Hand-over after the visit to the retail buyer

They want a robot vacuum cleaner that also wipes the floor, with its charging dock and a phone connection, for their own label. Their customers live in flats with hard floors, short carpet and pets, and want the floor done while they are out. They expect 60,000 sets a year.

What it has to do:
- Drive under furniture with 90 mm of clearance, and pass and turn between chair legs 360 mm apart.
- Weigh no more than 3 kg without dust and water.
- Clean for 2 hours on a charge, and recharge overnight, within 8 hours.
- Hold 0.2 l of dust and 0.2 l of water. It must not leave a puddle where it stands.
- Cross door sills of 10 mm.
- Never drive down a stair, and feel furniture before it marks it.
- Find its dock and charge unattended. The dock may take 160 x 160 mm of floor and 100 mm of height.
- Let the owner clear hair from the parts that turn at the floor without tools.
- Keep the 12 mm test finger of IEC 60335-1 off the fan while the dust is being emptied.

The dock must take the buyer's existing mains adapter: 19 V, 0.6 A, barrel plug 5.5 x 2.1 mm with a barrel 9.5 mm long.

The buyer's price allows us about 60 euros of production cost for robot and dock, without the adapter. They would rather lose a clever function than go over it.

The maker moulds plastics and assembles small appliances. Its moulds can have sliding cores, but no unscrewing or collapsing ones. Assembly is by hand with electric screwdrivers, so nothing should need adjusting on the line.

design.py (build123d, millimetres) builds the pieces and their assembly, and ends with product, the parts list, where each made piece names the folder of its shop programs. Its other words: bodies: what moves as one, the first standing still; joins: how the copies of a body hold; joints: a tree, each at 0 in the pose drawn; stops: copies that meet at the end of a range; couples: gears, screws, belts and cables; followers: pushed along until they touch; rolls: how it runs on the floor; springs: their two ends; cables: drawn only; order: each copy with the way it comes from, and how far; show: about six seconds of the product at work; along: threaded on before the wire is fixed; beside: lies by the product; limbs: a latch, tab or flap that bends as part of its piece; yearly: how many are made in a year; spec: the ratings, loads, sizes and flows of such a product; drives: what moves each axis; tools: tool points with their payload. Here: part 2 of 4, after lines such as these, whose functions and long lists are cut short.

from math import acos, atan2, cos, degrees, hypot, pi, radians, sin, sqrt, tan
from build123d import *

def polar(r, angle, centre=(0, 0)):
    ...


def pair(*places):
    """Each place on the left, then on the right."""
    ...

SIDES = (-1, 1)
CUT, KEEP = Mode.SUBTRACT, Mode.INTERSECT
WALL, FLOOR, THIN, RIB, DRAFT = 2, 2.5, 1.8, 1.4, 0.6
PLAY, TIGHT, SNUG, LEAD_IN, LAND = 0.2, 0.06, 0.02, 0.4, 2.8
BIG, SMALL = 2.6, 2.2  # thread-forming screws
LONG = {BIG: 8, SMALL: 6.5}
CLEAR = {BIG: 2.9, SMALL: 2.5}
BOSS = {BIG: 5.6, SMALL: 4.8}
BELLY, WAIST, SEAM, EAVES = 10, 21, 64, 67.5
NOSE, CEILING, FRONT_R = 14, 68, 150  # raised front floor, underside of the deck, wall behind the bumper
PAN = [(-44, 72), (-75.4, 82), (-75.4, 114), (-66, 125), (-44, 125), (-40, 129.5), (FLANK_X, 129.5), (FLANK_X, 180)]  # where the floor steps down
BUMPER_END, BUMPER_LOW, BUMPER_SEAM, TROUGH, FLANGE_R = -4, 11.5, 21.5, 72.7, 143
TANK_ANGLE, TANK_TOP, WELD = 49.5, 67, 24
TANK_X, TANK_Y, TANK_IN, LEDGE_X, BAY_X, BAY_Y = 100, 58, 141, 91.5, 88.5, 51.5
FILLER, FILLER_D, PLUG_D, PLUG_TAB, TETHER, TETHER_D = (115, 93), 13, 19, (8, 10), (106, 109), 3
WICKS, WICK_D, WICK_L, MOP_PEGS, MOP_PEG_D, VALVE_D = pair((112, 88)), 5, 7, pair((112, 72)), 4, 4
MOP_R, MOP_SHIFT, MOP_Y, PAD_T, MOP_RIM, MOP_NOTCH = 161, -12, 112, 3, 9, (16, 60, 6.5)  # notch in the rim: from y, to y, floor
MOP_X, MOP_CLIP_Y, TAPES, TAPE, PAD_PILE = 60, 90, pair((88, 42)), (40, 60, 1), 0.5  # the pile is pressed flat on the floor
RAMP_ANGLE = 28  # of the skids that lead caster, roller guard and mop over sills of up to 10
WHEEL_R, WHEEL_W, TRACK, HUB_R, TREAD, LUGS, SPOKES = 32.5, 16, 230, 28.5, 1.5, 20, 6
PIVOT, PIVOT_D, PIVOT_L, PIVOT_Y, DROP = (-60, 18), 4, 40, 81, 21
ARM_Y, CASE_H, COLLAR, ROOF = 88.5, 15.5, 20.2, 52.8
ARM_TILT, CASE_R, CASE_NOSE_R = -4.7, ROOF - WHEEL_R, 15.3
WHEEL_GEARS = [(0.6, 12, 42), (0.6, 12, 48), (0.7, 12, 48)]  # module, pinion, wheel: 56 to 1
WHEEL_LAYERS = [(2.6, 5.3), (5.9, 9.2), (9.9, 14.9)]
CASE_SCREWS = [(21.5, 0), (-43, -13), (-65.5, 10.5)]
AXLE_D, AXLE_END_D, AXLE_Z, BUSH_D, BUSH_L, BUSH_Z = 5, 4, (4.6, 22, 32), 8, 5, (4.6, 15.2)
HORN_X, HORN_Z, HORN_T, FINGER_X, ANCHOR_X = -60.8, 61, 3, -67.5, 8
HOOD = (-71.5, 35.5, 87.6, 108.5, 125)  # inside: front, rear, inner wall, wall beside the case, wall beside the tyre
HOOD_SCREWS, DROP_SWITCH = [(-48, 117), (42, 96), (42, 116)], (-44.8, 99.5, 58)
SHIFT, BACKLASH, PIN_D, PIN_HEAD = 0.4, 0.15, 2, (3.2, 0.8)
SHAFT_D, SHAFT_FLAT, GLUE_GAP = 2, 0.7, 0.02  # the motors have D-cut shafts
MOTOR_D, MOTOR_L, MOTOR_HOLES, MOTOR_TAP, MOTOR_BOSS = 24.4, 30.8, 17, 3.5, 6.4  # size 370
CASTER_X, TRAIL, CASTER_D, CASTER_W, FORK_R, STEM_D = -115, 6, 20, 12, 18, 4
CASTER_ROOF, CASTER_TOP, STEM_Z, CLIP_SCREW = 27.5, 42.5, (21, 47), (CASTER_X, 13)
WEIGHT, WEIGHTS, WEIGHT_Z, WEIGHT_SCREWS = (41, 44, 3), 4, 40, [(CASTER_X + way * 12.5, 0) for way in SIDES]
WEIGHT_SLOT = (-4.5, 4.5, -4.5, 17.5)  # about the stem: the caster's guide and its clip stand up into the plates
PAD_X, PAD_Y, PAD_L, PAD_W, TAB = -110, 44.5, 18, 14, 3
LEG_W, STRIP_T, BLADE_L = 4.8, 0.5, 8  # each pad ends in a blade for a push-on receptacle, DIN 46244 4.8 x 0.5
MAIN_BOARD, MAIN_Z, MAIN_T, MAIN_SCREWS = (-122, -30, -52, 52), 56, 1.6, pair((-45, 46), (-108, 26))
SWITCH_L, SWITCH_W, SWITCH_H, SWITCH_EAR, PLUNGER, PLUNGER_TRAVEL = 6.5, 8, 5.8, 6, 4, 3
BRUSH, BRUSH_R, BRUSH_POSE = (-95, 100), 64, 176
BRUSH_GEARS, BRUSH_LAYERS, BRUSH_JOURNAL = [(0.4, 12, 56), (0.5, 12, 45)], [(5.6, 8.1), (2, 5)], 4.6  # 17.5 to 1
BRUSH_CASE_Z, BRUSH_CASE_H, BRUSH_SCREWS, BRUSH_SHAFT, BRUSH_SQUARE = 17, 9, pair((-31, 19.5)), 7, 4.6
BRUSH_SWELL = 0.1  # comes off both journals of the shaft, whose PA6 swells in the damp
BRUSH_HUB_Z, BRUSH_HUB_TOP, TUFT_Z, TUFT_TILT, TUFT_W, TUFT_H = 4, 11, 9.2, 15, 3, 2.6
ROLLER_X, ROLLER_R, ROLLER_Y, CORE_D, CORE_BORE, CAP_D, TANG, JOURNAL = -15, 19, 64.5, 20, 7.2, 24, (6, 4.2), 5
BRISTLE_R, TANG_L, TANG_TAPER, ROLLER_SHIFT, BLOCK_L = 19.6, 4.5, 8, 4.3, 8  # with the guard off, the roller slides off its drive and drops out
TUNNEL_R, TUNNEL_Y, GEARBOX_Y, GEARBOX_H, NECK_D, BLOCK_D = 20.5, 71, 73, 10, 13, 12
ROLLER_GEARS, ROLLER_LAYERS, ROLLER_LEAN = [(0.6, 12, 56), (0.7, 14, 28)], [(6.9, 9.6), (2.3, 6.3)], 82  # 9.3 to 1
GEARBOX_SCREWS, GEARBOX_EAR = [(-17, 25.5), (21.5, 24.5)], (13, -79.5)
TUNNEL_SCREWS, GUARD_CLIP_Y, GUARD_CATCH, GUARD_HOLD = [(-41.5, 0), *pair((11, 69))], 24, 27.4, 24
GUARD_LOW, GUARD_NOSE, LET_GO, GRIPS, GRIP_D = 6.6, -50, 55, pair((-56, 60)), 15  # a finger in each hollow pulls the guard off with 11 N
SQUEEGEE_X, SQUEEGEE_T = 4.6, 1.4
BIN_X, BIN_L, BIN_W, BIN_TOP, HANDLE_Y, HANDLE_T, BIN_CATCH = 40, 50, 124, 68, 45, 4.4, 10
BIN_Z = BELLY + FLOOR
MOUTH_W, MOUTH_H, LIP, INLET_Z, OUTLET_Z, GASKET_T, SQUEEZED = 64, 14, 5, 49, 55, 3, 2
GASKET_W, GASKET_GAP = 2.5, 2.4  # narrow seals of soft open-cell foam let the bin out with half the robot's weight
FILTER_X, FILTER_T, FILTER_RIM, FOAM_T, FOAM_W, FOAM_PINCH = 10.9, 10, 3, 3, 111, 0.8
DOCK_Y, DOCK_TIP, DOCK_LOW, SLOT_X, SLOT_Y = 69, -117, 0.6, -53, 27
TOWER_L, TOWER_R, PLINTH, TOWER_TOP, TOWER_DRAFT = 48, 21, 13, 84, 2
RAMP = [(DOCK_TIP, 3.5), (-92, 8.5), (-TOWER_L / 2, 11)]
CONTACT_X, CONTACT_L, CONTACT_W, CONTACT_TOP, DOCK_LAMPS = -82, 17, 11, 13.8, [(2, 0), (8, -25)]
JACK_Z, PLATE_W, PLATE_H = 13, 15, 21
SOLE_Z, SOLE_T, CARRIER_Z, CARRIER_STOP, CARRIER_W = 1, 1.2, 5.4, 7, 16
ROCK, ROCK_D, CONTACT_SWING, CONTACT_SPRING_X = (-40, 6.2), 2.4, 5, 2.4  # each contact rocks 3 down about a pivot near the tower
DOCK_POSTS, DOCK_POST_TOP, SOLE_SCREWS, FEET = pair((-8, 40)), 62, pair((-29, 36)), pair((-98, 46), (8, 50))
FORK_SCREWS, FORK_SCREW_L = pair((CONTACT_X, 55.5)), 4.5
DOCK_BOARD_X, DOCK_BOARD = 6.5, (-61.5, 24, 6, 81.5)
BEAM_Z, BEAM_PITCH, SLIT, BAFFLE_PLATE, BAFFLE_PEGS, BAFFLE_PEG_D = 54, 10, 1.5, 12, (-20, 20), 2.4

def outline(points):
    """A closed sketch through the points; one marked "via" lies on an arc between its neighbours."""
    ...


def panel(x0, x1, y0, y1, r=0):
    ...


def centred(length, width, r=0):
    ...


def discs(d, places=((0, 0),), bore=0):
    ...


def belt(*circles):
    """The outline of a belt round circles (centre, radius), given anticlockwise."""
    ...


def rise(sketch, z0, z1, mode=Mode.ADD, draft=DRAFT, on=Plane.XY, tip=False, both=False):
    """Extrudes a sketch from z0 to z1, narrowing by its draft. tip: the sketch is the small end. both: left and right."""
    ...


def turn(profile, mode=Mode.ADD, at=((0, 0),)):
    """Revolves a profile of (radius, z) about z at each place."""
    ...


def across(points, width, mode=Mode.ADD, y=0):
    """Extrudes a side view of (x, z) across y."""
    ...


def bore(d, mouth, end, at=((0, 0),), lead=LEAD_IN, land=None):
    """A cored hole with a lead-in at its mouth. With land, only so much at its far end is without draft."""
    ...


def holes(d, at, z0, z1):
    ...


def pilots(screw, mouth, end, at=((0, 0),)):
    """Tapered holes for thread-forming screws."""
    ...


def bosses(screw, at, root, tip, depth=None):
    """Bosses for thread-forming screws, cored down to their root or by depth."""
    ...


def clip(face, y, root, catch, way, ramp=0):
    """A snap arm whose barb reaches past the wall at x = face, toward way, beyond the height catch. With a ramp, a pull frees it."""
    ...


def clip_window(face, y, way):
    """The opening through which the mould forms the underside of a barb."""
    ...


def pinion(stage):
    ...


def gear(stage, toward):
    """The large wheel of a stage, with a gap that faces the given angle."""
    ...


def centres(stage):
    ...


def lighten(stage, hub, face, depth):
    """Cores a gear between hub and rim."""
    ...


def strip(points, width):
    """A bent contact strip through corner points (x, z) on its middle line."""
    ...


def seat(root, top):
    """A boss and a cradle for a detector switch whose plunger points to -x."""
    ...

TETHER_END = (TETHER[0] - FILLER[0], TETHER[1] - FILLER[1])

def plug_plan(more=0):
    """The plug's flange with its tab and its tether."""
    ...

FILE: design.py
def make_plug():
    """z = 0 is the floor of the filler's recess. It seals the tank, and air gets in only through the valve in its middle."""
    r, peg = FILLER_D / 2, TETHER_D / 2 + 0.2
    with BuildPart() as p:
        turn([(0, WALL), (PLUG_D / 2 - 0.5, WALL), (PLUG_D / 2, 0), (r + 0.3, 0), (r + 0.3, -3.5), (r - 0.6, -5), (r - 1.8, -5), (r - 2, -1), (0, -1)])
        rise(plug_plan() - discs(PLUG_D - 2), 0, 1.4, draft=0)
        turn([(0, 0), (peg, 0), (peg, -3), (peg - 0.5, -3.7), (0, -3.7)], at=[TETHER_END])
        rise(centred(PLUG_TAB[0] - 3, 1.4).moved(Pos(0, 2.5 - PLUG_D / 2 - PLUG_TAB[1])), 1.4, WALL, draft=10)
        rise(discs(VALVE_D + 2.4), WALL, WALL - 0.8, CUT, 0)
        holes(VALVE_D - 0.3, [(0, 0)], -1, WALL)
    return p.part


def make_air_valve():
    """Opens at 0.7 kPa, more than the water's 0.5 kPa of head: a drying pad draws water, a wet one or none does not. z = 0 is under its flange."""
    r = VALVE_D / 2
    with BuildPart() as p:
        turn([(r - 0.7, 0.8), (r + 1, 0.8), (r + 1, 0), (r, 0), (r, -6), (0, -6), (0, -4), (r - 0.7, -2.4)])
        across([(-4, 1), (-4, -2.6), (-r, -2.6), (-0.3, -6), (0.3, -6), (r, -2.6), (4, -2.6), (4, 1)], 10, KEEP)
    return p.part


def mop_plan(more=0):
    with BuildSketch() as s:
        with Locations((MOP_SHIFT, 0)):
            Circle(MOP_R + more)
        add(panel(MOP_X - more, 200, -MOP_Y - more, MOP_Y + more), mode=KEEP)
        fillet([v for v in s.vertices() if abs(v.Y) > 1], 8)
    return s.sketch


MOP_RAMP_Y = MOP_Y - 8.5


def make_mop_plate():
    floor, (start, end, notch) = PAD_T + FLOOR, MOP_NOTCH
    tip = MOP_X - (MOP_RIM - 0.8 - PAD_T) / tan(radians(RAMP_ANGLE))
    with BuildPart() as p:
        rise(mop_plan(), PAD_T, MOP_RIM, draft=3)
        # A ramp from the front edge up to the belly
        with BuildPart():
            rise(panel(tip - 1, MOP_X + 2, -MOP_RAMP_Y, MOP_RAMP_Y), PAD_T, MOP_RIM, draft=3)
            across([(MOP_X + 1, PAD_T), (MOP_X + 1, MOP_RIM), (tip + 0.05, MOP_RIM), (tip, MOP_RIM - 0.8), (MOP_X, PAD_T)], 2 * MOP_Y, KEEP)
        rise(mop_plan(-WALL), MOP_RIM, floor, CUT, 3)
        with BuildPart(mode=CUT):
            rise(panel(tip, MOP_X + 5, WALL - MOP_RAMP_Y, MOP_RAMP_Y - WALL), MOP_RIM, floor, draft=3)
            across([(MOP_X + 4, floor), (MOP_X + 4, MOP_RIM), (tip + 3.8, MOP_RIM), (MOP_X + 0.4, floor)], 2 * MOP_Y, KEEP)
        rise(panel(120, 160, start, end), MOP_RIM, notch, CUT, 55, tip=True, both=True)
        with Locations(*TAPES):
            rise(centred(TAPE[0] + 1, TAPE[1] + 1, 2), PAD_T, PAD_T + TAPE[2], CUT)
        # Its own wicks carry the water on from the tank's to the pad
        rise(discs(WICK_D + 3.6, WICKS), floor, BELLY)
        bore(WICK_D - 0.6, BELLY, PAD_T, WICKS, 0.3, LAND)
        rise(discs(MOP_PEG_D, MOP_PEGS), floor, BELLY + 4)
        rise(panel(MOP_X - 1, MOP_X + 44, 62 - RIB, 62), floor, MOP_RIM, both=True)
        for side in SIDES:
            clip(LEDGE_X, side * MOP_CLIP_Y, floor, WELD + 0.1, 1)
            rise(clip_window(LEDGE_X, side * MOP_CLIP_Y, 1), PAD_T, floor, CUT, 0)
    return p.part


def make_mop_pad():
    with BuildPart() as p:
        rise(mop_plan(1), 0, PAD_T + PAD_PILE, draft=0)
    return p.part


# ---------------------------------------------------------------- dock
def tower_plan(inset=0):
    return centred(TOWER_L - 2 * inset, 2 * (DOCK_Y - inset), TOWER_R - inset)


def dock_plan(inset=0):
    with BuildSketch() as s:
        add(panel(DOCK_TIP + inset, 0, -DOCK_Y + inset, DOCK_Y - inset))
        add(panel(-200, SLOT_X + inset, -SLOT_Y - inset, SLOT_Y + inset, 22 + inset), mode=CUT)
        fillet([v for v in s.vertices() if v.X < DOCK_TIP + inset + 1], 17 - inset)
    return s.sketch


def dock_ramp(drop=0):
    """The forks' sloping top and chamfered sides, or the same lowered by a wall."""
    with BuildPart() as p:
        across([(DOCK_TIP - 5, -5), (DOCK_TIP - 5, RAMP[0][1] - 1 - drop), *[(x, z - drop) for x, z in RAMP[1:]], (1, RAMP[-1][1] - drop), (1, -5)], 150)
        rise(outline([(-DOCK_Y - 1, -5), (DOCK_Y + 1, -5), (DOCK_Y + 1, 2 - drop), (DOCK_Y - 19, PLINTH - drop), (19 - DOCK_Y, PLINTH - drop), (-DOCK_Y - 1, 2 - drop)]),
             -130, 5, KEEP, 0, Plane.YZ)
        rise(panel(-200, SLOT_X, -SLOT_Y, SLOT_Y, 22), PLINTH, 2 - drop, CUT, 45, tip=True)
    return p.part


def socket_notch(more=0):
    return panel(-PLATE_W / 2 - more, PLATE_W / 2 + more, -DOCK_Y - 5, -DOCK_Y + 6)


CONTACTS, CONTACT_SPRINGS = pair((CONTACT_X, PAD_Y)), pair((CONTACT_X + CONTACT_SPRING_X, PAD_Y))
SOLE_TOP = SOLE_Z + SOLE_T
SOLE_SEAT = SOLE_TOP + 0.7
SADDLE_YS, SADDLE_TOP = [PAD_Y + way * (CARRIER_W / 2 + PLAY + THIN / 2) for way in SIDES], ROCK[1] + ROCK_D / 2 + 0.1


def make_dock_base():
    with BuildPart() as p:
        rise(dock_plan(), DOCK_LOW, PLINTH)
        add(dock_ramp(), mode=KEEP)
        rise(tower_plan(), DOCK_LOW, PLINTH, draft=TOWER_DRAFT)
        rise(tower_plan(2.7), PLINTH, PLINTH + 2, draft=TOWER_DRAFT + 1)
        with BuildPart(mode=CUT):
            rise(dock_plan(4), DOCK_LOW, PLINTH)
            add(dock_ramp(WALL), mode=KEEP)
        rise(dock_plan(3.5) + tower_plan(2.2), DOCK_LOW, SOLE_TOP, CUT, 0)
        rise(tower_plan(3.4), SOLE_TOP, PLINTH + 2, CUT, TOWER_DRAFT)
        rise(socket_notch(0.1), DOCK_LOW + 1.9, PLINTH + 3, CUT, -DRAFT)
        # Each contact stands in an oblong recess; pads underneath stop its carrier and cap the pivot
        with BuildPart(mode=CUT):
            with Locations(*CONTACTS):
                rise(belt(*[((way * 7.3, 0), CONTACT_W / 2 + 1) for way in SIDES]), SOLE_TOP, PLINTH, draft=0)
            add(dock_ramp(0.8), mode=CUT)
        with Locations(*CONTACTS):
            rise(panel(CONTACT_L / 2 - 3, CONTACT_L / 2 + 1, -CARRIER_W / 2, CARRIER_W / 2), CARRIER_STOP + 0.8, CARRIER_STOP)
            rise(panel(-CONTACT_L / 2 - 0.9, CONTACT_L / 2 + 0.5, -CONTACT_W / 2 - PLAY, CONTACT_W / 2 + PLAY), SOLE_TOP, PLINTH, CUT, 0)
        for y in SADDLE_YS:
            rise(centred(6, THIN).moved(Pos(ROCK[0], y)), RAMP[2][1] - 2, SADDLE_TOP, both=True)
        rise(discs(BOSS[SMALL], FORK_SCREWS), RAMP[1][1] - 1, SOLE_TOP + WALL, tip=True)
        pilots(SMALL, SOLE_TOP + WALL, SOLE_SEAT + FORK_SCREW_L + 0.2, FORK_SCREWS)
        rise(discs(BOSS[SMALL], SOLE_SCREWS), RAMP[2][1] - 2, SOLE_TOP + WALL, tip=True)
        pilots(SMALL, SOLE_TOP + WALL, SOLE_SEAT + LONG[SMALL] + 0.5, SOLE_SCREWS)
    return p.part


def tower_body(inset=0):
    """The tower leans in by its draft, and curls in faster under its top."""
    foot = (PLINTH - DOCK_LOW) * tan(radians(TOWER_DRAFT)) + inset
    side = [(TOWER_R - foot, PLINTH), (TOWER_R - foot - 1.7, TOWER_TOP - 15), (TOWER_R - foot - 2.3, TOWER_TOP - 7, "via"),
            (TOWER_R - foot - 3.6 + inset / 4, TOWER_TOP - inset)]
    x, y = TOWER_L / 2 - TOWER_R, DOCK_Y - TOWER_R
    with BuildPart() as p:
        turn([(0, PLINTH), *side, (0, TOWER_TOP - inset)], at=pair((-x, y), (x, y)))
        for reach, half, plane in ((x, y, Plane.XZ), (y, x, Plane.YZ)):
            right = [(r + reach, *rest) for r, *rest in side]
            rise(outline(right + [(-r, *rest) for r, *rest in right[::-1]]), -half, half, draft=0, on=plane)
    return p.part


def make_tower():
    with BuildPart() as p:
        add(tower_body())
        add(tower_body(WALL), mode=CUT)
        rise(socket_notch(0.1), PLINTH - 1, DOCK_LOW + PLATE_H + 0.1, CUT)
        holes(4, DOCK_LAMPS[:1], TOWER_TOP - WALL, TOWER_TOP)
        holes(3, DOCK_LAMPS[1:], TOWER_TOP - WALL, TOWER_TOP)
        bosses(BIG, DOCK_POSTS, TOWER_TOP - WALL, DOCK_POST_TOP)
    return p.part


SOCKET_Y, JACK_SEAT = -DOCK_Y + 1.5, 0.6  # 1 of wall before the socket, so the 9.5 barrel of a 5.5 x 2.1 plug goes in by 8.5
JACK_MOUTH = JACK_SEAT - SOCKET_Y
JACK_PIN = JACK_MOUTH - 13.7


def make_socket_plate():
    """Stands in a notch in the near end of the dock; z points outward."""
    low, top = DOCK_LOW + WALL, DOCK_LOW + PLATE_H
    with BuildPart() as p:
        rise(panel(-PLATE_W / 2, PLATE_W / 2, low, top), -3.4, 1.6)
        rise(panel(-PLATE_W / 2 - 1.5, PLATE_W / 2 + 1.5, low, top), -3.4, -4.6)
        rise(panel(-4.7, 6.6, JACK_Z - 4.7, JACK_Z + 4.7), -4.6, JACK_SEAT, CUT)
        rise(panel(-PLATE_W / 2 + 1.5, PLATE_W / 2 - 1.5, low + 1.2, JACK_Z - 5.9), -4.6, 0, CUT)
        bore(6.5, 1.6, JACK_SEAT, [(0, JACK_Z)], 0.3)
    return p.part


def make_dock_sole():
    x0, x1 = DOCK_BOARD_X, DOCK_BOARD_X + MAIN_T
    with BuildPart() as p:
        rise(dock_plan(3.7) + tower_plan(2.4), SOLE_Z, SOLE_TOP, draft=0)
        rise(discs(11, DOCK_POSTS), SOLE_TOP, DOCK_POST_TOP, draft=1)
        rise(discs(8, DOCK_POSTS), SOLE_Z, DOCK_POST_TOP - WALL, CUT, 1)
        holes(CLEAR[BIG], DOCK_POSTS, DOCK_POST_TOP - WALL, DOCK_POST_TOP)
        # Ribs along the forks, saddles for the carriers' pivots and pegs for their springs
        for start, y in zip((-100, CONTACT_X), SADDLE_YS):
            rise(panel(start, ROCK[0], y - 0.5, y + 0.5), SOLE_TOP, SOLE_TOP + WALL, both=True)
            rise(centred(6, THIN).moved(Pos(ROCK[0], y)), SOLE_TOP, SADDLE_TOP, both=True)
        (x, z), r = ROCK, ROCK_D / 2 + 0.08
        across([(x - r - 0.2, SADDLE_TOP), (x - r, z), (x, z - r, "via"), (x + r, z), (x + r + 0.2, SADDLE_TOP)], 2 * DOCK_Y, CUT)
        rise(discs(3, CONTACT_SPRINGS), SOLE_TOP, SOLE_TOP + 3, draft=3)
        rise(discs(7.6, SOLE_SCREWS + FORK_SCREWS), SOLE_TOP, SOLE_TOP + WALL, draft=3)
        rise(discs(5, SOLE_SCREWS + FORK_SCREWS), SOLE_Z, SOLE_SEAT, CUT, 3)
        holes(CLEAR[SMALL], SOLE_SCREWS + FORK_SCREWS, SOLE_TOP, SOLE_TOP + WALL)
        # Slotted ribs for the board
        for y in (DOCK_BOARD[0] + 14, DOCK_BOARD[1] - 4):
            rise(panel(x0 - 2.5, x1 + 2.5, y - 0.6, y + 0.6), SOLE_TOP, DOCK_BOARD[2] + 14, tip=True)
        rise(panel(x0 - 0.1, x1 + 0.1, *DOCK_BOARD[:2]), DOCK_BOARD[2] + 14, DOCK_BOARD[2], CUT, tip=True)
        rise(panel(x0 - 2, x1 + 2, DOCK_BOARD[1] + 0.2, DOCK_BOARD[1] + 1.4), SOLE_TOP, DOCK_BOARD[2] + 6)
    return p.part


def make_baffle(staked=True):
    """Gives each infrared lamp a slit: the middle beam is 7 degrees wide each way, and each outer one is cut off 6 degrees past the middle.
    z = 0 lies on the board, and its two pegs are heat-staked behind it."""
    wall, height, plate, front = 1.5, 8, BAFFLE_PLATE, 25.8
    r, head, half, lamps = BAFFLE_PEG_D / 2, 0.8, BAFFLE_PEGS[1] + 2.4, [(k * BEAM_PITCH, 0) for k in (-1, 0, 1)]
    with BuildPart() as p:
        rise(centred(2 * half, height + 2 * wall), plate, plate + wall)
        rise(centred(3 * BEAM_PITCH + wall, height + 2 * wall), plate, 0)
        with Locations(*lamps):
            rise(centred(BEAM_PITCH - wall, height), 0, plate, CUT)
        pegs = [(x, 0) for x in BAFFLE_PEGS]
        rise(discs(BAFFLE_PEG_D + 1.2, pegs), plate, 0, tip=True)
        rise(discs(BAFFLE_PEG_D, pegs), 0, -MAIN_T - (0 if staked else head * (1 + head / r) ** 2), draft=0)
        if staked:
            rise(discs(BAFFLE_PEG_D + 2 * head, pegs), -MAIN_T, -MAIN_T - head, draft=0)
        rise(panel(-half + 0.1, half - 0.1, height / 2, height / 2 + wall - 0.1), plate + wall, front, both=True)
        for way in SIDES:
            for x0, x1 in ((SLIT / 2 + 0.1, SLIT / 2 + 0.1 + wall), (BEAM_PITCH - SLIT / 2 - 0.1 - wall, BEAM_PITCH - SLIT / 2 - 0.1)):
                rise(panel(way * x0, way * x1, -height / 2 - 0.5, height / 2 + 0.5), plate + wall, front)
        with Locations(*lamps):
            rise(centred(SLIT, 5), plate, plate + wall, CUT, 0)
    return p.part


def under_contact(x):
    """The height of a carrier's underside, which slopes so that the folded tabs land flat on the sole."""
    return SOLE_TOP + STRIP_T + (ROCK[0] - CONTACT_X - x) * tan(radians(CONTACT_SWING))


CONTACT_PATH = [(-CONTACT_L / 2, under_contact(-CONTACT_L / 2) - STRIP_T / 2), (-CONTACT_L / 2, RAMP[1][1] + 2), (CONTACT_L / 2 - 3, CONTACT_TOP - STRIP_T / 2),
                (CONTACT_L / 2, CONTACT_TOP - STRIP_T / 2), (CONTACT_L / 2, under_contact(CONTACT_L / 2) - STRIP_T / 2)]
CONTACT_SEAT, PAD_LAND = 10.8, PAD_L / 2 - 1.8
FOLD = (2 - pi / 2) * 1.5 * STRIP_T  # what a square bend saves in length
TAB_FLAT = TAB - FOLD  # a tab before it is folded


def carrier_side():
    x, (_, knee), (ridge, top), t = CONTACT_L / 2 - STRIP_T / 2, *CONTACT_PATH[1:3], STRIP_T / 2
    return [(-x + 0.5, under_contact(-x + 0.5)), (x - 0.5, under_contact(x - 0.5)), (x, under_contact(x) + 0.6), (x - 0.1, top - t - 0.6), (x - 0.6, top - t),
            (ridge + 0.1, top - t), (-x + 0.5, knee - t + 0.12), (-x + 0.05, knee - t - 0.5), (-x, under_contact(-x) + 0.5)]


def make_carrier():
    """A lever whose head carries the contact; the lead runs between its two arms."""
    pivot, rear = ROCK[0] - CONTACT_X, CONTACT_L / 2 - STRIP_T / 2
    with BuildPart() as p:
        across(carrier_side(), 2 * CONTACT_W)
        rise(centred(2 * CONTACT_L, CONTACT_W), CARRIER_Z, CONTACT_TOP, KEEP)
        arm = CONTACT_W / 2 - 0.2
        rise(panel(rear - 2.5, pivot + 1, -CARRIER_W / 2, CARRIER_W / 2) - panel(0, pivot - 6, -arm, arm), CARRIER_Z, CARRIER_STOP, draft=0)
        reach = CARRIER_W / 2 + PLAY + THIN + 0.4
        rise(discs(ROCK_D, [(pivot, ROCK[1])]), -reach, reach, draft=0, on=Plane.XZ)
        rise(discs(5.6, [(CONTACT_SPRING_X, 0)]), CARRIER_Z, CONTACT_SEAT, CUT)
        rise(panel(-5, -1.8, -3.8, 3.8), CARRIER_Z, CONTACT_PATH[1][1] - 0.8, CUT)
    return p.part


def contact_path(folded):
    """Its tabs are folded under the carrier; before that they point down."""
    front, rear = CONTACT_PATH[0], CONTACT_PATH[-1]
    if folded:
        ends = [polar(TAB, -CONTACT_SWING, front), front], [rear, polar(-TAB, -CONTACT_SWING, rear)]
    else:
        ends = [polar(TAB_FLAT, -90, front)], [polar(TAB_FLAT, -90, rear)]
    return [*ends[0], *CONTACT_PATH[1:-1], *ends[1]]


def make_contact(folded=True):
    with BuildPart() as p:
        strip(contact_path(folded), CONTACT_W - 1)
    return p.part


def pad_path(folded):
    """The pad lies under the bottom cover, whose underside is z = 0. Its tabs are folded over the cover, and the rear one's end is stood up as the blade."""
    x, low, top = PAD_L / 2, -STRIP_T / 2, THIN + STRIP_T / 2
    if folded:
        return [(-x - TAB, top), (-x, top), (-x, low), (x, low), (x, top), (x + TAB, top), (x + TAB, top + BLADE_L)]
    return [(-x, top + TAB_FLAT), (-x, low), (x, low), (x, top + TAB_FLAT + BLADE_L - FOLD)]


def make_charging_pad(folded=True):
    with BuildPart() as p:
        strip(pad_path(folded), LEG_W)
        rise(centred(2 * PAD_LAND, PAD_W, 1), -STRIP_T, 0, draft=0)
    return p.part


# ---------------------------------------------------------------- wheel modules
# The gear case is drawn for the left side: the axle is its origin, y is up, z points outward from the motor's face.
WHEEL_AXES = [polar(-sum(centres(stage) for stage in WHEEL_GEARS[k:]), ARM_TILT) for k in range(3)] + [(0, 0)]
CASE_PIVOT = (PIVOT[0], PIVOT[1] - WHEEL_R)
WHEEL_PINS = (0.8, 3)  # where each gear pin starts; the cover holds its other end
PIN_L = 14
HOOK_X = HORN_X - 1.4  # where the spring's hook bears in the horn's eye


def handed(part, side):
    return part if side < 0 else part.mirror(Plane.XZ)


def motor_holes(centre, angle):
    return [polar(side * MOTOR_HOLES / 2, angle + 90, centre) for side in SIDES]


def case_plan(inset=0):
    return belt((WHEEL_AXES[0], CASE_NOSE_R - inset), (CASE_PIVOT, 5 - inset), ((0, 0), CASE_R - inset))


def make_gear_case(side=-1):
    motor, first, second, axle = WHEEL_AXES
    z = HORN_Z - WHEEL_R
    with BuildPart() as p:
        rise(case_plan(), 0, CASE_H)
        rise(outline([(HORN_X, 18), (HORN_X, z + 2.8), (FINGER_X - 1, z + 2.8), (FINGER_X - 2.5, z + 1.3), (FINGER_X - 2.5, 6)]), 0, HORN_T)
        rise(case_plan(WALL), CASE_H, WALL, CUT)
        rise(discs(3, [(FINGER_X, z)]), HORN_T, 13.5)
        holes(2, [(HOOK_X - 1, z)], 0, HORN_T)
        rise(discs(BOSS[SMALL] + 0.6, CASE_SCREWS), 0, CASE_H)
        pilots(SMALL, CASE_H, CASE_H - 6, CASE_SCREWS)
        rise(discs(2.6, CASE_SCREWS), 0, CASE_H - 7.5, CUT, 1)
        rise(discs(PIVOT_D + 4, [CASE_PIVOT]), WALL, CASE_H, tip=True)
        bore(PIVOT_D - TIGHT, 5, 0, [CASE_PIVOT], 0.25, LAND)
        rise(discs(PIVOT_D + 0.8, [CASE_PIVOT]), CASE_H, 5, CUT)
        for place, start, (top, _) in zip((first, second), WHEEL_PINS, WHEEL_LAYERS):
            rise(discs(5, [place]), WALL, top - 0.15)
            bore(PIN_D - SNUG, top - 0.15, start, [place], 0.2)
        rise(discs(BUSH_D + 3), WALL, BUSH_Z[0] + BUSH_L)
        bore(BUSH_D - TIGHT, BUSH_Z[0] + BUSH_L, BUSH_Z[0], land=LAND)
        rise(discs(AXLE_D + 1.4), BUSH_Z[0], WALL, CUT, 2)
        holes(MOTOR_BOSS + 0.1, [motor], 0, WALL)
        holes(3.2, motor_holes(motor, ARM_TILT), 0, WALL)
        add(handed(p.part, side), mode=Mode.REPLACE)
    return p.part


def make_gear_cover(side=-1):
    _, first, second, _ = WHEEL_AXES
    top = CASE_H + WALL
    with BuildPart() as p:
        rise(case_plan(0.2) + discs(BOSS[SMALL] + 0.3, CASE_SCREWS), CASE_H, top)
        rise(discs(5, [first]), CASE_H, WHEEL_LAYERS[2][0])
        rise(discs(5, [second]), CASE_H, WHEEL_LAYERS[2][1] + 0.35)
        rise(discs(5, [second]), top, top + 0.8)
        bore(PIN_D + 0.05, WHEEL_LAYERS[2][0], WHEEL_PINS[0] + PIN_L + 0.3, [first], 0.3, LAND)
        bore(PIN_D + 0.05, WHEEL_LAYERS[2][1] + 0.35, WHEEL_PINS[1] + PIN_L + 0.3, [second], 0.2)
        rise(discs(BUSH_D + 3.6), top, BUSH_Z[1] + BUSH_L + 1.2)
        bore(BUSH_D - TIGHT, CASE_H, BUSH_Z[1] + BUSH_L, land=LAND)
        holes(AXLE_D + 1, [(0, 0)], CASE_H, CASE_H + 9)
        rise(discs(PIVOT_D + 4, [CASE_PIVOT]), top, HOOD[3] - ARM_Y - 0.4)
        bore(PIVOT_D - TIGHT, CASE_H, HOOD[3] - ARM_Y - 0.4, [CASE_PIVOT], land=LAND)
        holes(CLEAR[SMALL], CASE_SCREWS, CASE_H, top)
        add(handed(p.part, side), mode=Mode.REPLACE)
    return p.part


def compound_gear(first, second, wide, reach, play=0.15):
    """A large wheel from z = 0 to wide, and the next stage's pinion from there to reach."""
    with BuildPart() as p:
        rise(gear(first, 180), 0, wide, draft=0)
        lighten(first, second[0] * (second[1] + 3) + 0.6, wide, -(wide - 1.5))
        rise(pinion(second), wide, reach, draft=0)
        bore(PIN_D + play, 0, reach, lead=0.3)
    return p.part


def make_first_gear():
    (z0, z1), (_, z2), _ = WHEEL_LAYERS
    return compound_gear(*WHEEL_GEARS[:2], z1 - z0, z2 + 0.5 - z0)


def make_second_gear():
    _, (z0, z1), (_, z2) = WHEEL_LAYERS
    return compound_gear(*WHEEL_GEARS[1:], z1 - z0, z2 + 0.2 - z0)


def make_axle_gear():
    wide = WHEEL_LAYERS[2][1] - WHEEL_LAYERS[2][0]
    with BuildPart() as p:
        rise(gear(WHEEL_GEARS[2], 180), 0, wide, draft=0)
        lighten(WHEEL_GEARS[2], AXLE_D + 5, 0, 1.5)
        lighten(WHEEL_GEARS[2], AXLE_D + 5, wide, -1.5)
        bore(AXLE_D - 0.1, 0, wide)
    return p.part


PINION_W = 3.5
PINION_SEATS = {"wheel": WHEEL_LAYERS[0][0] - 0.3, "roller": ROLLER_LAYERS[0][1] + 0.1 - PINION_W, "brush": WALL + 0.4}  # from the motor's face

def shaft_section(gap=0):
    return discs(SHAFT_D + 2 * gap) - panel(SHAFT_FLAT + gap, SHAFT_D, -SHAFT_D, SHAFT_D)


def motor_pinion(stage):
    """The shaft's flat drives it, and retaining compound keeps it on."""
    with BuildPart() as p:
        rise(pinion(stage), 0, PINION_W, draft=0)
        rise(shaft_section(GLUE_GAP), 0, PINION_W, CUT, 0)
    return p.part


def make_motor_pinion():
    return motor_pinion(WHEEL_GEARS[0])


def make_brush_pinion():
    return motor_pinion(BRUSH_GEARS[0])


AXLE_PROFILE = [(0, AXLE_Z[0]), (AXLE_D / 2 - 0.4, AXLE_Z[0]), (AXLE_D / 2, AXLE_Z[0] + 0.4), (AXLE_D / 2, AXLE_Z[1] - 0.9), (AXLE_END_D / 2, AXLE_Z[1]),
                (AXLE_END_D / 2, AXLE_Z[2] - 0.4), (AXLE_END_D / 2 - 0.4, AXLE_Z[2]), (0, AXLE_Z[2])]


def make_axle():
    """Knurled under its gear and in the wheel's hub."""
    with BuildPart() as p:
        turn(AXLE_PROFILE)
    return p.part


WHEEL_Y = TRACK / 2 - WHEEL_W / 2
HUB_SIDE = [(HUB_R - 0.2, 0), (HUB_R, WHEEL_W / 2), (HUB_R - 0.2, WHEEL_W)]


def make_hub():
    start, end = (z + ARM_Y - WHEEL_Y for z in AXLE_Z[1:])
    with BuildPart() as p:
        turn([(0, 0), *HUB_SIDE, (0, WHEEL_W)])
        rise(discs(2 * (HUB_R - THIN)), 0, WHEEL_W - WALL, CUT)
        rise(discs(AXLE_END_D + 4.6), WHEEL_W - WALL, start, tip=True)
        with PolarLocations(0, SPOKES):
            rise(panel(3, HUB_R - 1, -0.6, 0.6), WHEEL_W - WALL, start + 1.5, tip=True)
        bore(AXLE_END_D - TIGHT, start, end)
    return p.part


def make_tyre():
    half = 90 / LUGS
    notch = outline([polar(WHEEL_R - TREAD, -half * 0.7), polar(WHEEL_R + 1, -half), polar(WHEEL_R + 1, half), polar(WHEEL_R - TREAD, half * 0.7)])
    with BuildPart() as p:
        turn([*HUB_SIDE[::-1], (WHEEL_R - 0.8, 0), (WHEEL_R - 0.1, 0.8), (WHEEL_R, WHEEL_W / 2), (WHEEL_R - 0.1, WHEEL_W - 0.8), (WHEEL_R - 0.8, WHEEL_W)])
        for face, start in ((0, 0), (WHEEL_W, 2 * half)):
            with PolarLocations(0, LUGS, start):
                rise(notch, face, WHEEL_W / 2 + (1 if face else -1), CUT)
    return p.part


def horn_stop():
    """Where the horn's rear edge crosses the hood's roof when the wheel has dropped."""
    return PIVOT[0] + (ROOF + WALL - PIVOT[1]) * tan(radians(DROP)) + (HORN_X - PIVOT[0]) / cos(radians(DROP))


ARCH_Z, ARCH_IN, ARCH_Y = 29.2, 36.8, WHEEL_Y - 1.4


def make_hood(side=-1):
    """Drawn for the right side, and mirrored for the left."""
    front, rear, inner, beside_case, beside_tyre = HOOD
    top = ROOF + WALL
    with BuildPart() as p:
        for wall, roof, mode in ((THIN, top, Mode.ADD), (0, ROOF, CUT)):
            with BuildPart(mode=mode):
                rise(panel(-rear - wall, rear + wall, ARCH_Y - wall, beside_tyre + wall), COLLAR, CEILING + 2)
                r = ARCH_IN + wall
                across([(-r, COLLAR), (r, COLLAR), (r, ARCH_Z), (0, ARCH_Z + r, "via"), (-r, ARCH_Z)], 300, KEEP)
                rise(panel(front - wall, rear + wall, inner - wall, beside_case + wall), COLLAR, roof)
        # Ears; the front one also caps the pivot pin
        (front_x, _), (rear_x, inner_y), (_, outer_y) = HOOD_SCREWS
        end, ear = PIVOT_Y + PIVOT_L + 2, COLLAR + WALL
        rise(panel(PIVOT[0] - 6, -rear - 1, beside_case + 1, end, 1) + panel(rear + 1, rear_x + 4, inner_y - 6, outer_y + 6, 1), COLLAR, ear)
        # Gussets beside each screw and over the pin
        with BuildPart():
            for x in (PIVOT[0] - 2, front_x - 4.4, front_x + 4.4):
                rise(panel(x - RIB / 2, x + RIB / 2, beside_case + 1, end - 0.5), ear, ear + 16, tip=True)
            rise(outline([(beside_case, ear), (end, ear), (end, ear + 2), (beside_case + 3, ear + 16), (beside_case, ear + 16)]), -100, 0, KEEP, 0, Plane.YZ)
        with BuildPart():
            for y in (y + way * 4.2 for y in (inner_y, outer_y) for way in SIDES):
                rise(panel(rear + 0.5, rear_x + 3.5, y - RIB / 2, y + RIB / 2), ear, ear + 11, tip=True)
            across([(rear, ear), (rear_x + 4, ear), (rear_x + 4, ear + 2), (rear + THIN, ear + 11), (rear, ear + 11)], 300, KEEP)
        # Ribs from the arm's stop up to the deck take a foot on the lid straight down to the wheel
        rise(panel(-20, 20, 97, 97 + THIN), top, CEILING, tip=True)
        for x in (-10, 0, 10):
            rise(panel(x - THIN / 2, x + THIN / 2, 97.5, ARCH_Y - 0.8), top, CEILING - 0.01, tip=True)
        holes(CLEAR[BIG], HOOD_SCREWS, COLLAR, COLLAR + WALL)
        # Notch for the motor, slot for the horn
        rise(panel(-69.5, -34.5, inner - 4, inner + 1), COLLAR, ROOF - 2.5, CUT)
        rise(panel(front + 0.6, horn_stop(), ARM_Y - 0.4, ARM_Y + HORN_T + 0.6) + panel(front + 0.6, FINGER_X + 2.5, ARM_Y, ARM_Y + 14.5), ROOF, top, CUT, 0)
        bosses(BIG, [(ANCHOR_X, ARM_Y + HORN_T / 2)], top, HORN_Z + 3.4)
        with Locations(DROP_SWITCH[:2]):
            add(seat(top, DROP_SWITCH[2]))
        pilots(SMALL, top, ROOF, [(DROP_SWITCH[0] + SWITCH_EAR, DROP_SWITCH[1])])
        add(handed(p.part, -side), mode=Mode.REPLACE)
    return p.part


# ---------------------------------------------------------------- caster
def skid_side():
    """The cheeks and a keel between them slope up to the rim, and lift the roller onto a step."""
    rim, front = NOSE - 1, 0.4 - FORK_R
    return [(front, FORK_ROOF), (front, rim), (front + (rim - 4) / tan(radians(RAMP_ANGLE)), 4), (TRAIL + 3, 4), (FORK_R - 0.4, rim), (FORK_R - 0.4, FORK_ROOF)]


FORK_ROOF = CASTER_D + 1


def make_fork():
    rim, roof = NOSE - 1, FORK_ROOF
    with BuildPart() as p:
        turn([(FORK_R - 1.6, rim), (FORK_R, rim), (FORK_R - 0.15, roof), (FORK_R - 2, roof + WALL), (0, roof + WALL), (0, roof), (FORK_R - 2.6, roof),
              (FORK_R - 1.7, roof - 1)])
        rise(discs(STEM_D + 4), roof + WALL, CASTER_ROOF)
        with BuildPart():
            cheeks = [centred(2 * FORK_R, 2.6).moved(Pos(0, side * (CASTER_W / 2 + 1.5))) for side in SIDES]
            for plan in (*cheeks, panel(-FORK_R, TRAIL - CASTER_D / 2 - 0.8, -1.2, 1.2)):
                rise(plan & discs(2 * FORK_R - 1), roof, 4)
            across(skid_side(), 40, KEEP)
        bore(STEM_D - 0.1, CASTER_ROOF, STEM_Z[0])
        rise(discs(PIN_D - TIGHT, [(TRAIL, CASTER_D / 2)]), -12, 12, CUT, 0, Plane.XZ)
    return p.part


def make_caster_roller():
    r, half = CASTER_D / 2, CASTER_W / 2
    with BuildPart() as p:
        turn([(0, -half), (r - 1.2, -half), (r - 0.35, -half / 2, "via"), (r, 0), (r - 0.35, half / 2, "via"), (r - 1.2, half), (0, half)])
        for way in SIDES:
            rise(discs(CASTER_D - 5, bore=PIN_D + 3), way * half, way, CUT, 2)
        bore(PIN_D + PLAY, half, -half, lead=0.2)
    return p.part


CLIP_D, CLIP_Z, CLIP_H = 3.2, CASTER_TOP, 1.5
STEM_GROOVE = (CLIP_Z - 0.1, CLIP_Z + CLIP_H - 0.2)
STEM_PROFILE = [(0, STEM_Z[0]), (STEM_D / 2 - 0.4, STEM_Z[0]), (STEM_D / 2, STEM_Z[0] + 0.4), (STEM_D / 2, STEM_Z[1] - 1.6), (STEM_D / 2 - 0.6, STEM_Z[1]), (0, STEM_Z[1])]


def make_stem():
    """Knurled in the fork; the clip's legs lie in its groove."""
    with BuildPart() as p:
        turn(STEM_PROFILE)
        rise(discs(STEM_D + 1, bore=CLIP_D), *STEM_GROOVE, CUT, 0)
    return p.part


def make_stem_clip():
    """About the stem. Its legs are chamfered on top, so that 6 N pull the caster out from below for cleaning."""
    reach, gap = CLIP_SCREW[1], CLIP_D / 2 + 0.05
    with BuildPart() as p:
        rise(panel(-gap - 2, gap + 2, -3, reach + 3.4, 1), 0, CLIP_H, draft=0)
        rise(belt(((0, -6), gap), ((0, reach - 5), gap)), 0, CLIP_H, CUT, 0)
        across([(-gap, CLIP_H - 0.7), (gap, CLIP_H - 0.7), (gap + 0.7, CLIP_H), (-gap - 0.7, CLIP_H)], 7, CUT)
        holes(CLEAR[SMALL], [(0, reach)], 0, CLIP_H)
    return p.part


def make_weight():
    return board(centred(*WEIGHT[:2], 3) - panel(*WEIGHT_SLOT, 2), WEIGHT[2], [(x - CASTER_X, y) for x, y in WEIGHT_SCREWS], 3.2)


CASTER_PIN_L, HANDLE_PIN_L = 17.5, 10


def pin_profile(length):
    r, (head, height) = PIN_D / 2, PIN_HEAD
    return [(0, -length), (r - 0.2, -length), (r, 0.3 - length), (r, 0), (head / 2, 0), (head / 2, height / 2), (r, height), (0, height)]


def make_pin(length=CASTER_PIN_L):
    """Knurled where it is pressed into plastic; z = 0 is the underside of its head."""
    with BuildPart() as p:
        turn(pin_profile(length))
    return p.part


# ---------------------------------------------------------------- side brushes
BRUSH_AXES = [(-centres(BRUSH_GEARS[0]) - centres(BRUSH_GEARS[1]), 0), (-centres(BRUSH_GEARS[1]), 0), (0, 0)]
BRUSH_FLOOR, BRUSH_PIN_Z, BRUSH_FOOT, BRUSH_TIP = 1.6, 0.3, BRUSH_HUB_TOP + 0.3 - BRUSH_CASE_Z, BRUSH_HUB_Z + 3.6 - BRUSH_CASE_Z


def brush_plan(inset=0):
    motor, _, out = BRUSH_AXES
    return belt((motor, 13.6 - inset), (out, 13.6 - inset))


def make_brush_case():
    ears = belt((BRUSH_SCREWS[0], 3.6), (BRUSH_SCREWS[1], 3.6))
    with BuildPart() as p:
        rise(brush_plan(), BRUSH_CASE_H, 0)
        rise(ears, BRUSH_CASE_H, BRUSH_CASE_H - WALL)
        rise(brush_plan(1.5), BRUSH_CASE_H, BRUSH_FLOOR, CUT)
        holes(CLEAR[BIG], BRUSH_SCREWS, BRUSH_CASE_H - WALL, BRUSH_CASE_H)
        rise(discs(BRUSH_SHAFT + 3.4), 0, BRUSH_FOOT)
        rise(discs(BRUSH_SHAFT + 3.4), BRUSH_FLOOR, BRUSH_LAYERS[1][0] - 0.15)
        bore(BRUSH_SHAFT + 0.1, BRUSH_LAYERS[1][0] - 0.15, BRUSH_FOOT, land=LAND)
        rise(discs(PIN_D + 3, [BRUSH_AXES[1]]), 0, -0.5)
        bore(PIN_D - 2 * SNUG, BRUSH_FLOOR, BRUSH_PIN_Z, [BRUSH_AXES[1]], 0.2)
    return p.part


def make_brush_cover():
    motor, middle, out = BRUSH_AXES
    with BuildPart() as p:
        rise(brush_plan() + belt((BRUSH_SCREWS[0], 3.6), (BRUSH_SCREWS[1], 3.6)), 0, WALL)
        rise(brush_plan(1.65) - brush_plan(2.75) - panel(-40, -6, -20, 20), 0, -0.7, draft=0)
        rise(discs(PIN_D + 3, [middle]), 0, -0.7)
        bore(PIN_D + 0.05, -0.7, WALL, [middle], 0.2)
        rise(discs(BRUSH_JOURNAL + 3, [out]), WALL, WALL + 1)
        bore(BRUSH_JOURNAL + 0.1, 0, WALL + 1, [out], 0.3)
        holes(MOTOR_BOSS + 0.1, [motor], 0, WALL)
        holes(2.7, motor_holes(motor, 0), 0, WALL)
        holes(CLEAR[BIG], BRUSH_SCREWS, 0, WALL)
    return p.part


def make_brush_gear():
    """Its pinion points down."""
    (z0, z1), _ = BRUSH_LAYERS
    return compound_gear(*BRUSH_GEARS, z1 - z0, z1 - BRUSH_FLOOR - 0.15, 0.08)


def make_brush_shaft():
    """Runs in the case below its gear, and in the cover above it."""
    (z0, z1), top = BRUSH_LAYERS[1], BRUSH_CASE_H + WALL + 0.8
    with BuildPart() as p:
        rise(gear(BRUSH_GEARS[1], -BRUSH_POSE), z0, z1, draft=0)
        lighten(BRUSH_GEARS[1], BRUSH_SHAFT + 1, z1, -1.4)
        rise(discs(BRUSH_SHAFT - BRUSH_SWELL), z0, BRUSH_FOOT - 0.3, draft=0)
        rise(centred(BRUSH_SQUARE, BRUSH_SQUARE, 0.5), BRUSH_FOOT, BRUSH_TIP)
        rise(discs(BRUSH_JOURNAL - BRUSH_SWELL), z1, top, draft=0)
        chamfer(p.edges().group_by(Axis.Z)[-1], 0.3)
        rise(discs(2.6), top, 0, CUT, 1)
        pilots(SMALL, BRUSH_TIP, BRUSH_TIP + 5.6)
    return p.part


TUFT_ROOT, SLEEVE, SLEEVE_TOP = 8, 16, 9.4
ALONG_TUFT = Plane((TUFT_ROOT, 0, TUFT_Z), x_dir=(0, 1, 0), z_dir=(cos(radians(TUFT_TILT)), 0, -sin(radians(TUFT_TILT))))


def under_tuft(x, more=0):
    return TUFT_Z - (x - TUFT_ROOT) * tan(radians(TUFT_TILT)) - TUFT_H / 2 / cos(radians(TUFT_TILT)) - more


def tuft_channel(more=0):
    with BuildPart() as p:
        rise(panel(TUFT_ROOT - 1.5, SLEEVE + 1, -TUFT_W / 2 - more, TUFT_W / 2 + more), BRUSH_HUB_TOP, BRUSH_HUB_Z, tip=True)
        across([(0, under_tuft(0, more)), (20, under_tuft(20, more)), (20, 15), (0, 15)], 10, KEEP)
    return p.part


def make_brush_hub():
    """The shaft's square drives it; the screw, tight in the thread that it forms, only keeps it on."""
    seat_z = BRUSH_CASE_Z + BRUSH_TIP
    with BuildPart() as p:
        turn([(0, BRUSH_HUB_Z), (6.5, BRUSH_HUB_Z), (9, 5.8, "via"), (10, SLEEVE_TOP), (9.9, BRUSH_HUB_TOP), (0, BRUSH_HUB_TOP)])
        with BuildPart(mode=Mode.PRIVATE) as sleeve:
            rise(panel(5, SLEEVE, -TUFT_W / 2 - 1.3, TUFT_W / 2 + 1.3), SLEEVE_TOP, BRUSH_HUB_Z, draft=2)
            across([(0, under_tuft(0, 1.2)), (20, under_tuft(20, 1.2)), (20, 15), (0, 15)], 10, KEEP)
        with PolarLocations(0, 3):
            add(sleeve.part)
        rise(discs(15.6, bore=9), BRUSH_HUB_TOP, 6.6, CUT, 2)
        channel = tuft_channel(SNUG)
        with PolarLocations(0, 3):
            add(channel, mode=CUT)
        rise(centred(BRUSH_SQUARE + 0.1, BRUSH_SQUARE + 0.1, 0.4), BRUSH_HUB_TOP, seat_z, CUT)
        rise(discs(4.9), BRUSH_HUB_Z, seat_z - 1.6, CUT)
        holes(CLEAR[SMALL], [(0, 0)], BRUSH_HUB_Z, seat_z)
    return p.part


def make_tuft():
    """A bundle of nylon bristles."""
    root, held = centred(TUFT_W, TUFT_H, 1), SLEEVE + 1 - TUFT_ROOT
    rows = [(27, 4.3, 3.4, 2.4), (37, 2.3, 4.2, 2.2), (47, 1.2, 5.2, 2.1), (56, 1.07, 6, 2.1), (BRUSH_R, 1.2, 7, 2.3)]
    with BuildPart() as p:
        loft([root.moved(ALONG_TUFT.offset(held).location), *[centred(w, h, 1).moved(Plane.YZ.offset(x).location * Pos(0, z)) for x, z, w, h in rows]])
        rise(root, 0, held, draft=0, on=ALONG_TUFT)
    return p.part


# ---------------------------------------------------------------- roller
# Its gearbox is drawn about the roller's axis: y is up, z points to the left from the motor's face.
ROLLER_AXES = [polar(sum(map(centres, ROLLER_GEARS)), ROLLER_LEAN), polar(centres(ROLLER_GEARS[1]), ROLLER_LEAN), (0, 0)]
NECK_L, CAP_T = 6, 2


def gearbox_plan(inset=0):
    motor, middle, out = ROLLER_AXES
    return belt((out, ROLLER_R - GUARD_LOW - inset), (middle, 19.7 - inset), (motor, 13.4 - inset), (middle, 19.7 - inset))


def make_gearbox_plate():
    motor, middle, _ = ROLLER_AXES
    x, z = GEARBOX_EAR[0] - ROLLER_X, -GEARBOX_EAR[1] - GEARBOX_Y
    with BuildPart() as p:
        rise(gearbox_plan() + discs(BOSS[SMALL] + 0.8, GEARBOX_SCREWS) + panel(10, x + 4.5, 0, 8), WALL, 0)
        rise(discs(NECK_D), 0, -NECK_L)
        bore(NECK_D - 3.8, WALL, -NECK_L, land=LAND)
        # A forked ear for the screw that holds it down
        rise(panel(x - 4.5, x + 4.5, 0, WALL + 0.2), WALL, z + 3.5)
        rise(belt(((x, z), CLEAR[BIG] / 2), ((x, z + 6), CLEAR[BIG] / 2 + 0.2)), -5, 1, CUT, 0, Plane.XZ)
        bore(PIN_D - 2 * SNUG, WALL, 0, [middle], 0.2)
        holes(MOTOR_BOSS + 0.1, [motor], 0, WALL)
        holes(3.2, motor_holes(motor, ROLLER_LEAN), 0, WALL)
        holes(CLEAR[SMALL], GEARBOX_SCREWS, 0, WALL)
    return p.part


def make_gearbox_cover():
    middle = ROLLER_AXES[1]
    with BuildPart() as p:
        rise(gearbox_plan() + discs(BOSS[SMALL] + 0.8, GEARBOX_SCREWS), WALL, GEARBOX_H + WALL)
        rise(gearbox_plan(1.7), WALL, GEARBOX_H, CUT)
        pilots(SMALL, WALL, GEARBOX_H, GEARBOX_SCREWS)
        rise(discs(PIN_D + 3, [middle]), GEARBOX_H, ROLLER_LAYERS[0][1] + 0.15)
        bore(PIN_D + 0.05, ROLLER_LAYERS[0][1] + 0.15, GEARBOX_H + WALL, [middle], 0.3)
        rise(centred(1.6, 10).moved(Pos(*polar(-4, ROLLER_LEAN)) * Rot(Z=ROLLER_LEAN)), GEARBOX_H, ROLLER_LAYERS[1][1] + 0.2)
    return p.part


def make_roller_gear():
    """Its pinion points inward."""
    (z0, z1), _ = ROLLER_LAYERS
    return compound_gear(*ROLLER_GEARS, z1 - z0, z1 - WALL - 0.15)


def make_socket_gear():
    """Drives the roller by the flats of the drive cap's tang, which nests in its tapered socket."""
    (z0, z1), root = ROLLER_LAYERS[1], ROLLER_Y + CAP_T - GEARBOX_Y
    floor = root + TANG_L + 0.6
    with BuildPart() as p:
        rise(gear(ROLLER_GEARS[1], 180), z0, z1, draft=0)
        rise(discs(NECK_D - 3.8 - PLAY), z0, -NECK_L, draft=0)
        rise(centred(*TANG, 1), root, floor, CUT, TANG_TAPER)
        rise(discs(4), z1, floor + 1.5, CUT, 1)
        rise(discs(13.4, bore=8), z1, z1 - 2, CUT, 2)
    return p.part


def slot_section(play=0):
    """The T of a blade's foot, pointing along +x."""
    half = [(6 + play, 2 - play), (8 - play, 2 - play), (8 - play, 1 - play)]
    return half, [(x, -y) for x, y in half[::-1]]


def core_section():
    upper, lower = slot_section()
    with BuildSketch() as s:
        Circle(CORE_D / 2)
        Rectangle(CORE_BORE, CORE_BORE, mode=CUT)
        with PolarLocations(0, 4):
            add(outline([*upper, (CORE_D, 1), (CORE_D, -1), *lower]), mode=CUT)
    return s.sketch


def blade_points(reach, tip):
    upper, lower = slot_section(0.05)
    return [*upper, (CORE_D / 2 + 1, 0.95), (reach, tip), (reach, -tip), (CORE_D / 2 + 1, -0.95), *lower]


def make_roller_core():
    with BuildPart() as p:
        rise(core_section(), -ROLLER_Y, ROLLER_Y, draft=0)
    return p.part


def make_blade(reach=ROLLER_R - 0.1, tip=0.5):
    with BuildPart() as p:
        rise(outline(blade_points(reach, tip)), -ROLLER_Y + 0.1, ROLLER_Y - 0.1, draft=0)
    return p.part


def make_bristle_strip():
    """Longer than the blades: it bends on the floor."""
    return make_blade(BRISTLE_R, 1.8)


def roller_cap():
    """A hair guard with a square plug, which the bearings keep in; z = 0 is the end of the core."""
    rise(discs(CAP_D), 0, CAP_T)
    rise(centred(CORE_BORE + 0.1, CORE_BORE + 0.1, 0.8), 0, -7, draft=0)
    rise(centred(CORE_BORE - 3.2, CORE_BORE - 3.2, 0.5), -7, 0, CUT, 1)


def make_drive_cap():
    with BuildPart() as p:
        roller_cap()
        rise(centred(*TANG, 1), CAP_T, CAP_T + TANG_L, draft=TANG_TAPER)
    return p.part


IDLE_JOURNAL = CAP_T + 5.5


def make_idle_cap():
    """A washer-head screw in the journal's end keeps the idle block on."""
    with BuildPart() as p:
        roller_cap()
        turn([(0, CAP_T), (JOURNAL / 2, CAP_T), (JOURNAL / 2, IDLE_JOURNAL - 0.3), (JOURNAL / 2 - 0.3, IDLE_JOURNAL), (0, IDLE_JOURNAL)])
        pilots(BIG, IDLE_JOURNAL, 0)
    return p.part


def make_idle_block():
    """z = 0 is the inside of the tunnel's end wall, and y points down."""
    r, drop, end = BLOCK_D / 2, ROLLER_R - BELLY, BLOCK_L / 2
    with BuildPart() as p:
        rise(outline([(r, 0), (r, drop), (-r, drop), (-r, 0), (0, -r, "via")]), -end, end)
        rise(panel(-r + 1.5, r - 1.5, 5.4, drop - 1.3), end, WALL - end, CUT)
        rise(discs(8.2), end, ROLLER_Y + IDLE_JOURNAL - TUNNEL_Y - 0.3, CUT)
        bore(JOURNAL + PLAY, -end, end)
    return p.part


INLET_X = BIN_X - BIN_L / 2 + (BIN_TOP - INLET_Z) * tan(radians(DRAFT)) - GASKET_GAP + 0.125
OUTLET_X = BIN_X + BIN_L / 2 - (BIN_TOP - OUTLET_Z) * tan(radians(DRAFT)) + GASKET_GAP - 0.125


def mouth(z, more=0):
    return centred(MOUTH_W + 2 * more, MOUTH_H + 2 * more, 2 + more).moved(Pos(0, z))


def make_roller_housing():
    x, z, rear = ROLLER_X, ROLLER_R, ROLLER_X + TUNNEL_R
    with BuildPart() as p:
        for wall, mode in ((THIN, Mode.ADD), (0, CUT)):
            r, roof = TUNNEL_R + wall, INLET_Z + MOUTH_H / 2 + 0.2 + wall
            with BuildPart(mode=mode):
                across([(x + r, z), (x, z + r, "via"), (x - r, z)], 200)
                rise(panel(-100, 100, -TUNNEL_Y - wall, TUNNEL_Y + wall), z, 60, KEEP)
            with BuildPart(mode=mode):
                across([(x, z), (rear + wall, z), (rear + wall - 0.4, roof), (x + 6, roof), (x - 6 - wall / 2, roof - 4, "via"), polar(r - 0.1, 145, (x, z))], 200)
                rise(panel(-100, 100, -MOUTH_W / 2 - 0.4 - wall, MOUTH_W / 2 + 0.4 + wall), z, 60, KEEP)
        # The duct to the bin; its flange also fences the cables off the bin
        across([(rear + 0.5, z), (rear + THIN, z), (rear + THIN + 0.3, INLET_Z - MOUTH_H / 2), (rear + 0.5, INLET_Z - MOUTH_H / 2)], MOUTH_W + 3)
        rise(panel(rear + 0.5, INLET_X - 1, -MOUTH_W / 2 - THIN, MOUTH_W / 2 + THIN), INLET_Z - MOUTH_H / 2 - THIN, INLET_Z + MOUTH_H / 2 + WALL)
        rise(panel(INLET_X - THIN, INLET_X, -MOUTH_W / 2 - LIP, MOUTH_W / 2 + LIP), INLET_Z - MOUTH_H / 2 - LIP, CEILING - 1)
        rise(mouth(INLET_Z), INLET_X + 0.1, rear - 1, CUT, on=Plane.YZ)
        # Bearing seats and ears
        rise(discs(NECK_D + 0.1, [(x, z)]), TUNNEL_Y - 1, GEARBOX_Y, CUT, 0, Plane.XZ)
        rise(discs(BLOCK_D + 0.2, [(x, z)]), -TUNNEL_Y + 1, -GEARBOX_Y, CUT, 0, Plane.XZ)
        for u, v in TUNNEL_SCREWS:
            way = 1 if u > x else -1
            rise(panel(x + way * (TUNNEL_R + 0.8), u + way * 3.2, v - 3.4, v + 3.4), z, z + WALL)
        holes(CLEAR[BIG], TUNNEL_SCREWS, z, z + WALL)
    return p.part


GUARD_TOP = BELLY - 0.1


GUARD_MOUTH, GUARD_REACH = 17.6, ROLLER_Y + CAP_T + 0.8
NOSE_TIP = BUMPER_LOW
NOSE_FOOT = GUARD_NOSE + (NOSE_TIP - GUARD_LOW) / tan(radians(RAMP_ANGLE))


def make_guard():
    """A sledge: its nose rises in front of the belly, as high as the bumper's edge, and its tail is chamfered for backing."""
    x, block, tail = ROLLER_X, TUNNEL_Y + BLOCK_L / 2, ROLLER_X + GUARD_CATCH + 7
    with BuildPart() as p:
        rise(panel(GUARD_NOSE - 1, tail + 1, -TUNNEL_Y - 0.7, TUNNEL_Y + 0.7, 3), NOSE, GUARD_LOW)
        rise(panel(x - 12, x + 12, GUARD_REACH, block + 8, 3), GUARD_TOP, GUARD_LOW)
        step = PAN[0][0] - 0.3
        across([(GUARD_NOSE, NOSE_TIP), (NOSE_FOOT, GUARD_LOW), (tail - 4.6, GUARD_LOW), (tail, GUARD_TOP - 0.8), (tail, GUARD_TOP), (step, GUARD_TOP),
                (step - 0.1, GUARD_TOP + 1), (GUARD_NOSE + 1, NOSE_TIP + 1.4), (GUARD_NOSE + 0.05, NOSE_TIP + 1.4)], 200, KEEP)
        rise(panel(x - GUARD_MOUTH, x + GUARD_MOUTH, -GUARD_REACH, GUARD_REACH), GUARD_LOW, GUARD_TOP, CUT)
        rise(centred(SQUEEGEE_T + 0.1, 2 * GUARD_REACH + 0.4).moved(Pos(SQUEEGEE_X, 0)), GUARD_LOW, GUARD_LOW + WALL, CUT, 0)
        # The tab behind the idle block keeps the roller on its drive
        rise(panel(x - 5, x + 5, block + PLAY, block + PLAY + WALL), GUARD_TOP, BELLY + 5, draft=4)
        for way in SIDES:
            for side in SIDES:
                clip(x + way * GUARD_CATCH, side * GUARD_CLIP_Y, GUARD_TOP, GUARD_HOLD + 0.05, way, LET_GO)
                rise(clip_window(x + way * GUARD_CATCH, side * GUARD_CLIP_Y, way), GUARD_LOW, GUARD_TOP, CUT, 0)
    return p.part


def make_squeegee():
    """A rubber lip that trails on the floor behind the roller, and folds back on a sill; x = 0 is the middle of its groove."""
    half, top = SQUEEGEE_T / 2, GUARD_LOW + WALL
    with BuildPart() as p:
        rise(outline([(half, top), (-half, top), (-half, GUARD_LOW - 0.6), (0.4, 2.6, "via"), (2.8, 0), (3.3, 0.4), (1.3, 2.9, "via"), (half, GUARD_LOW - 0.6)]),
             -GUARD_REACH, GUARD_REACH, draft=0)
    return p.part


# ---------------------------------------------------------------- bin and fan
BIN_IN = BIN_L / 2 - THIN - (BIN_TOP - BIN_Z) * tan(radians(DRAFT))
FILTER_TOP, HANDLE_Z, BIN_FACE = BIN_TOP - 3.2, BIN_TOP + WALL + HANDLE_T / 2, BIN_W / 2 + 2.4
FILTER_W, FILTER_H = BIN_W - 2 * THIN - 1.4, FILTER_TOP - BIN_Z - THIN - 0.1
FILTER_FOOT, FILTER_HEAD = (FILTER_X + way * FILTER_H / 2 * tan(radians(DRAFT)) for way in SIDES)  # it leans with the wall
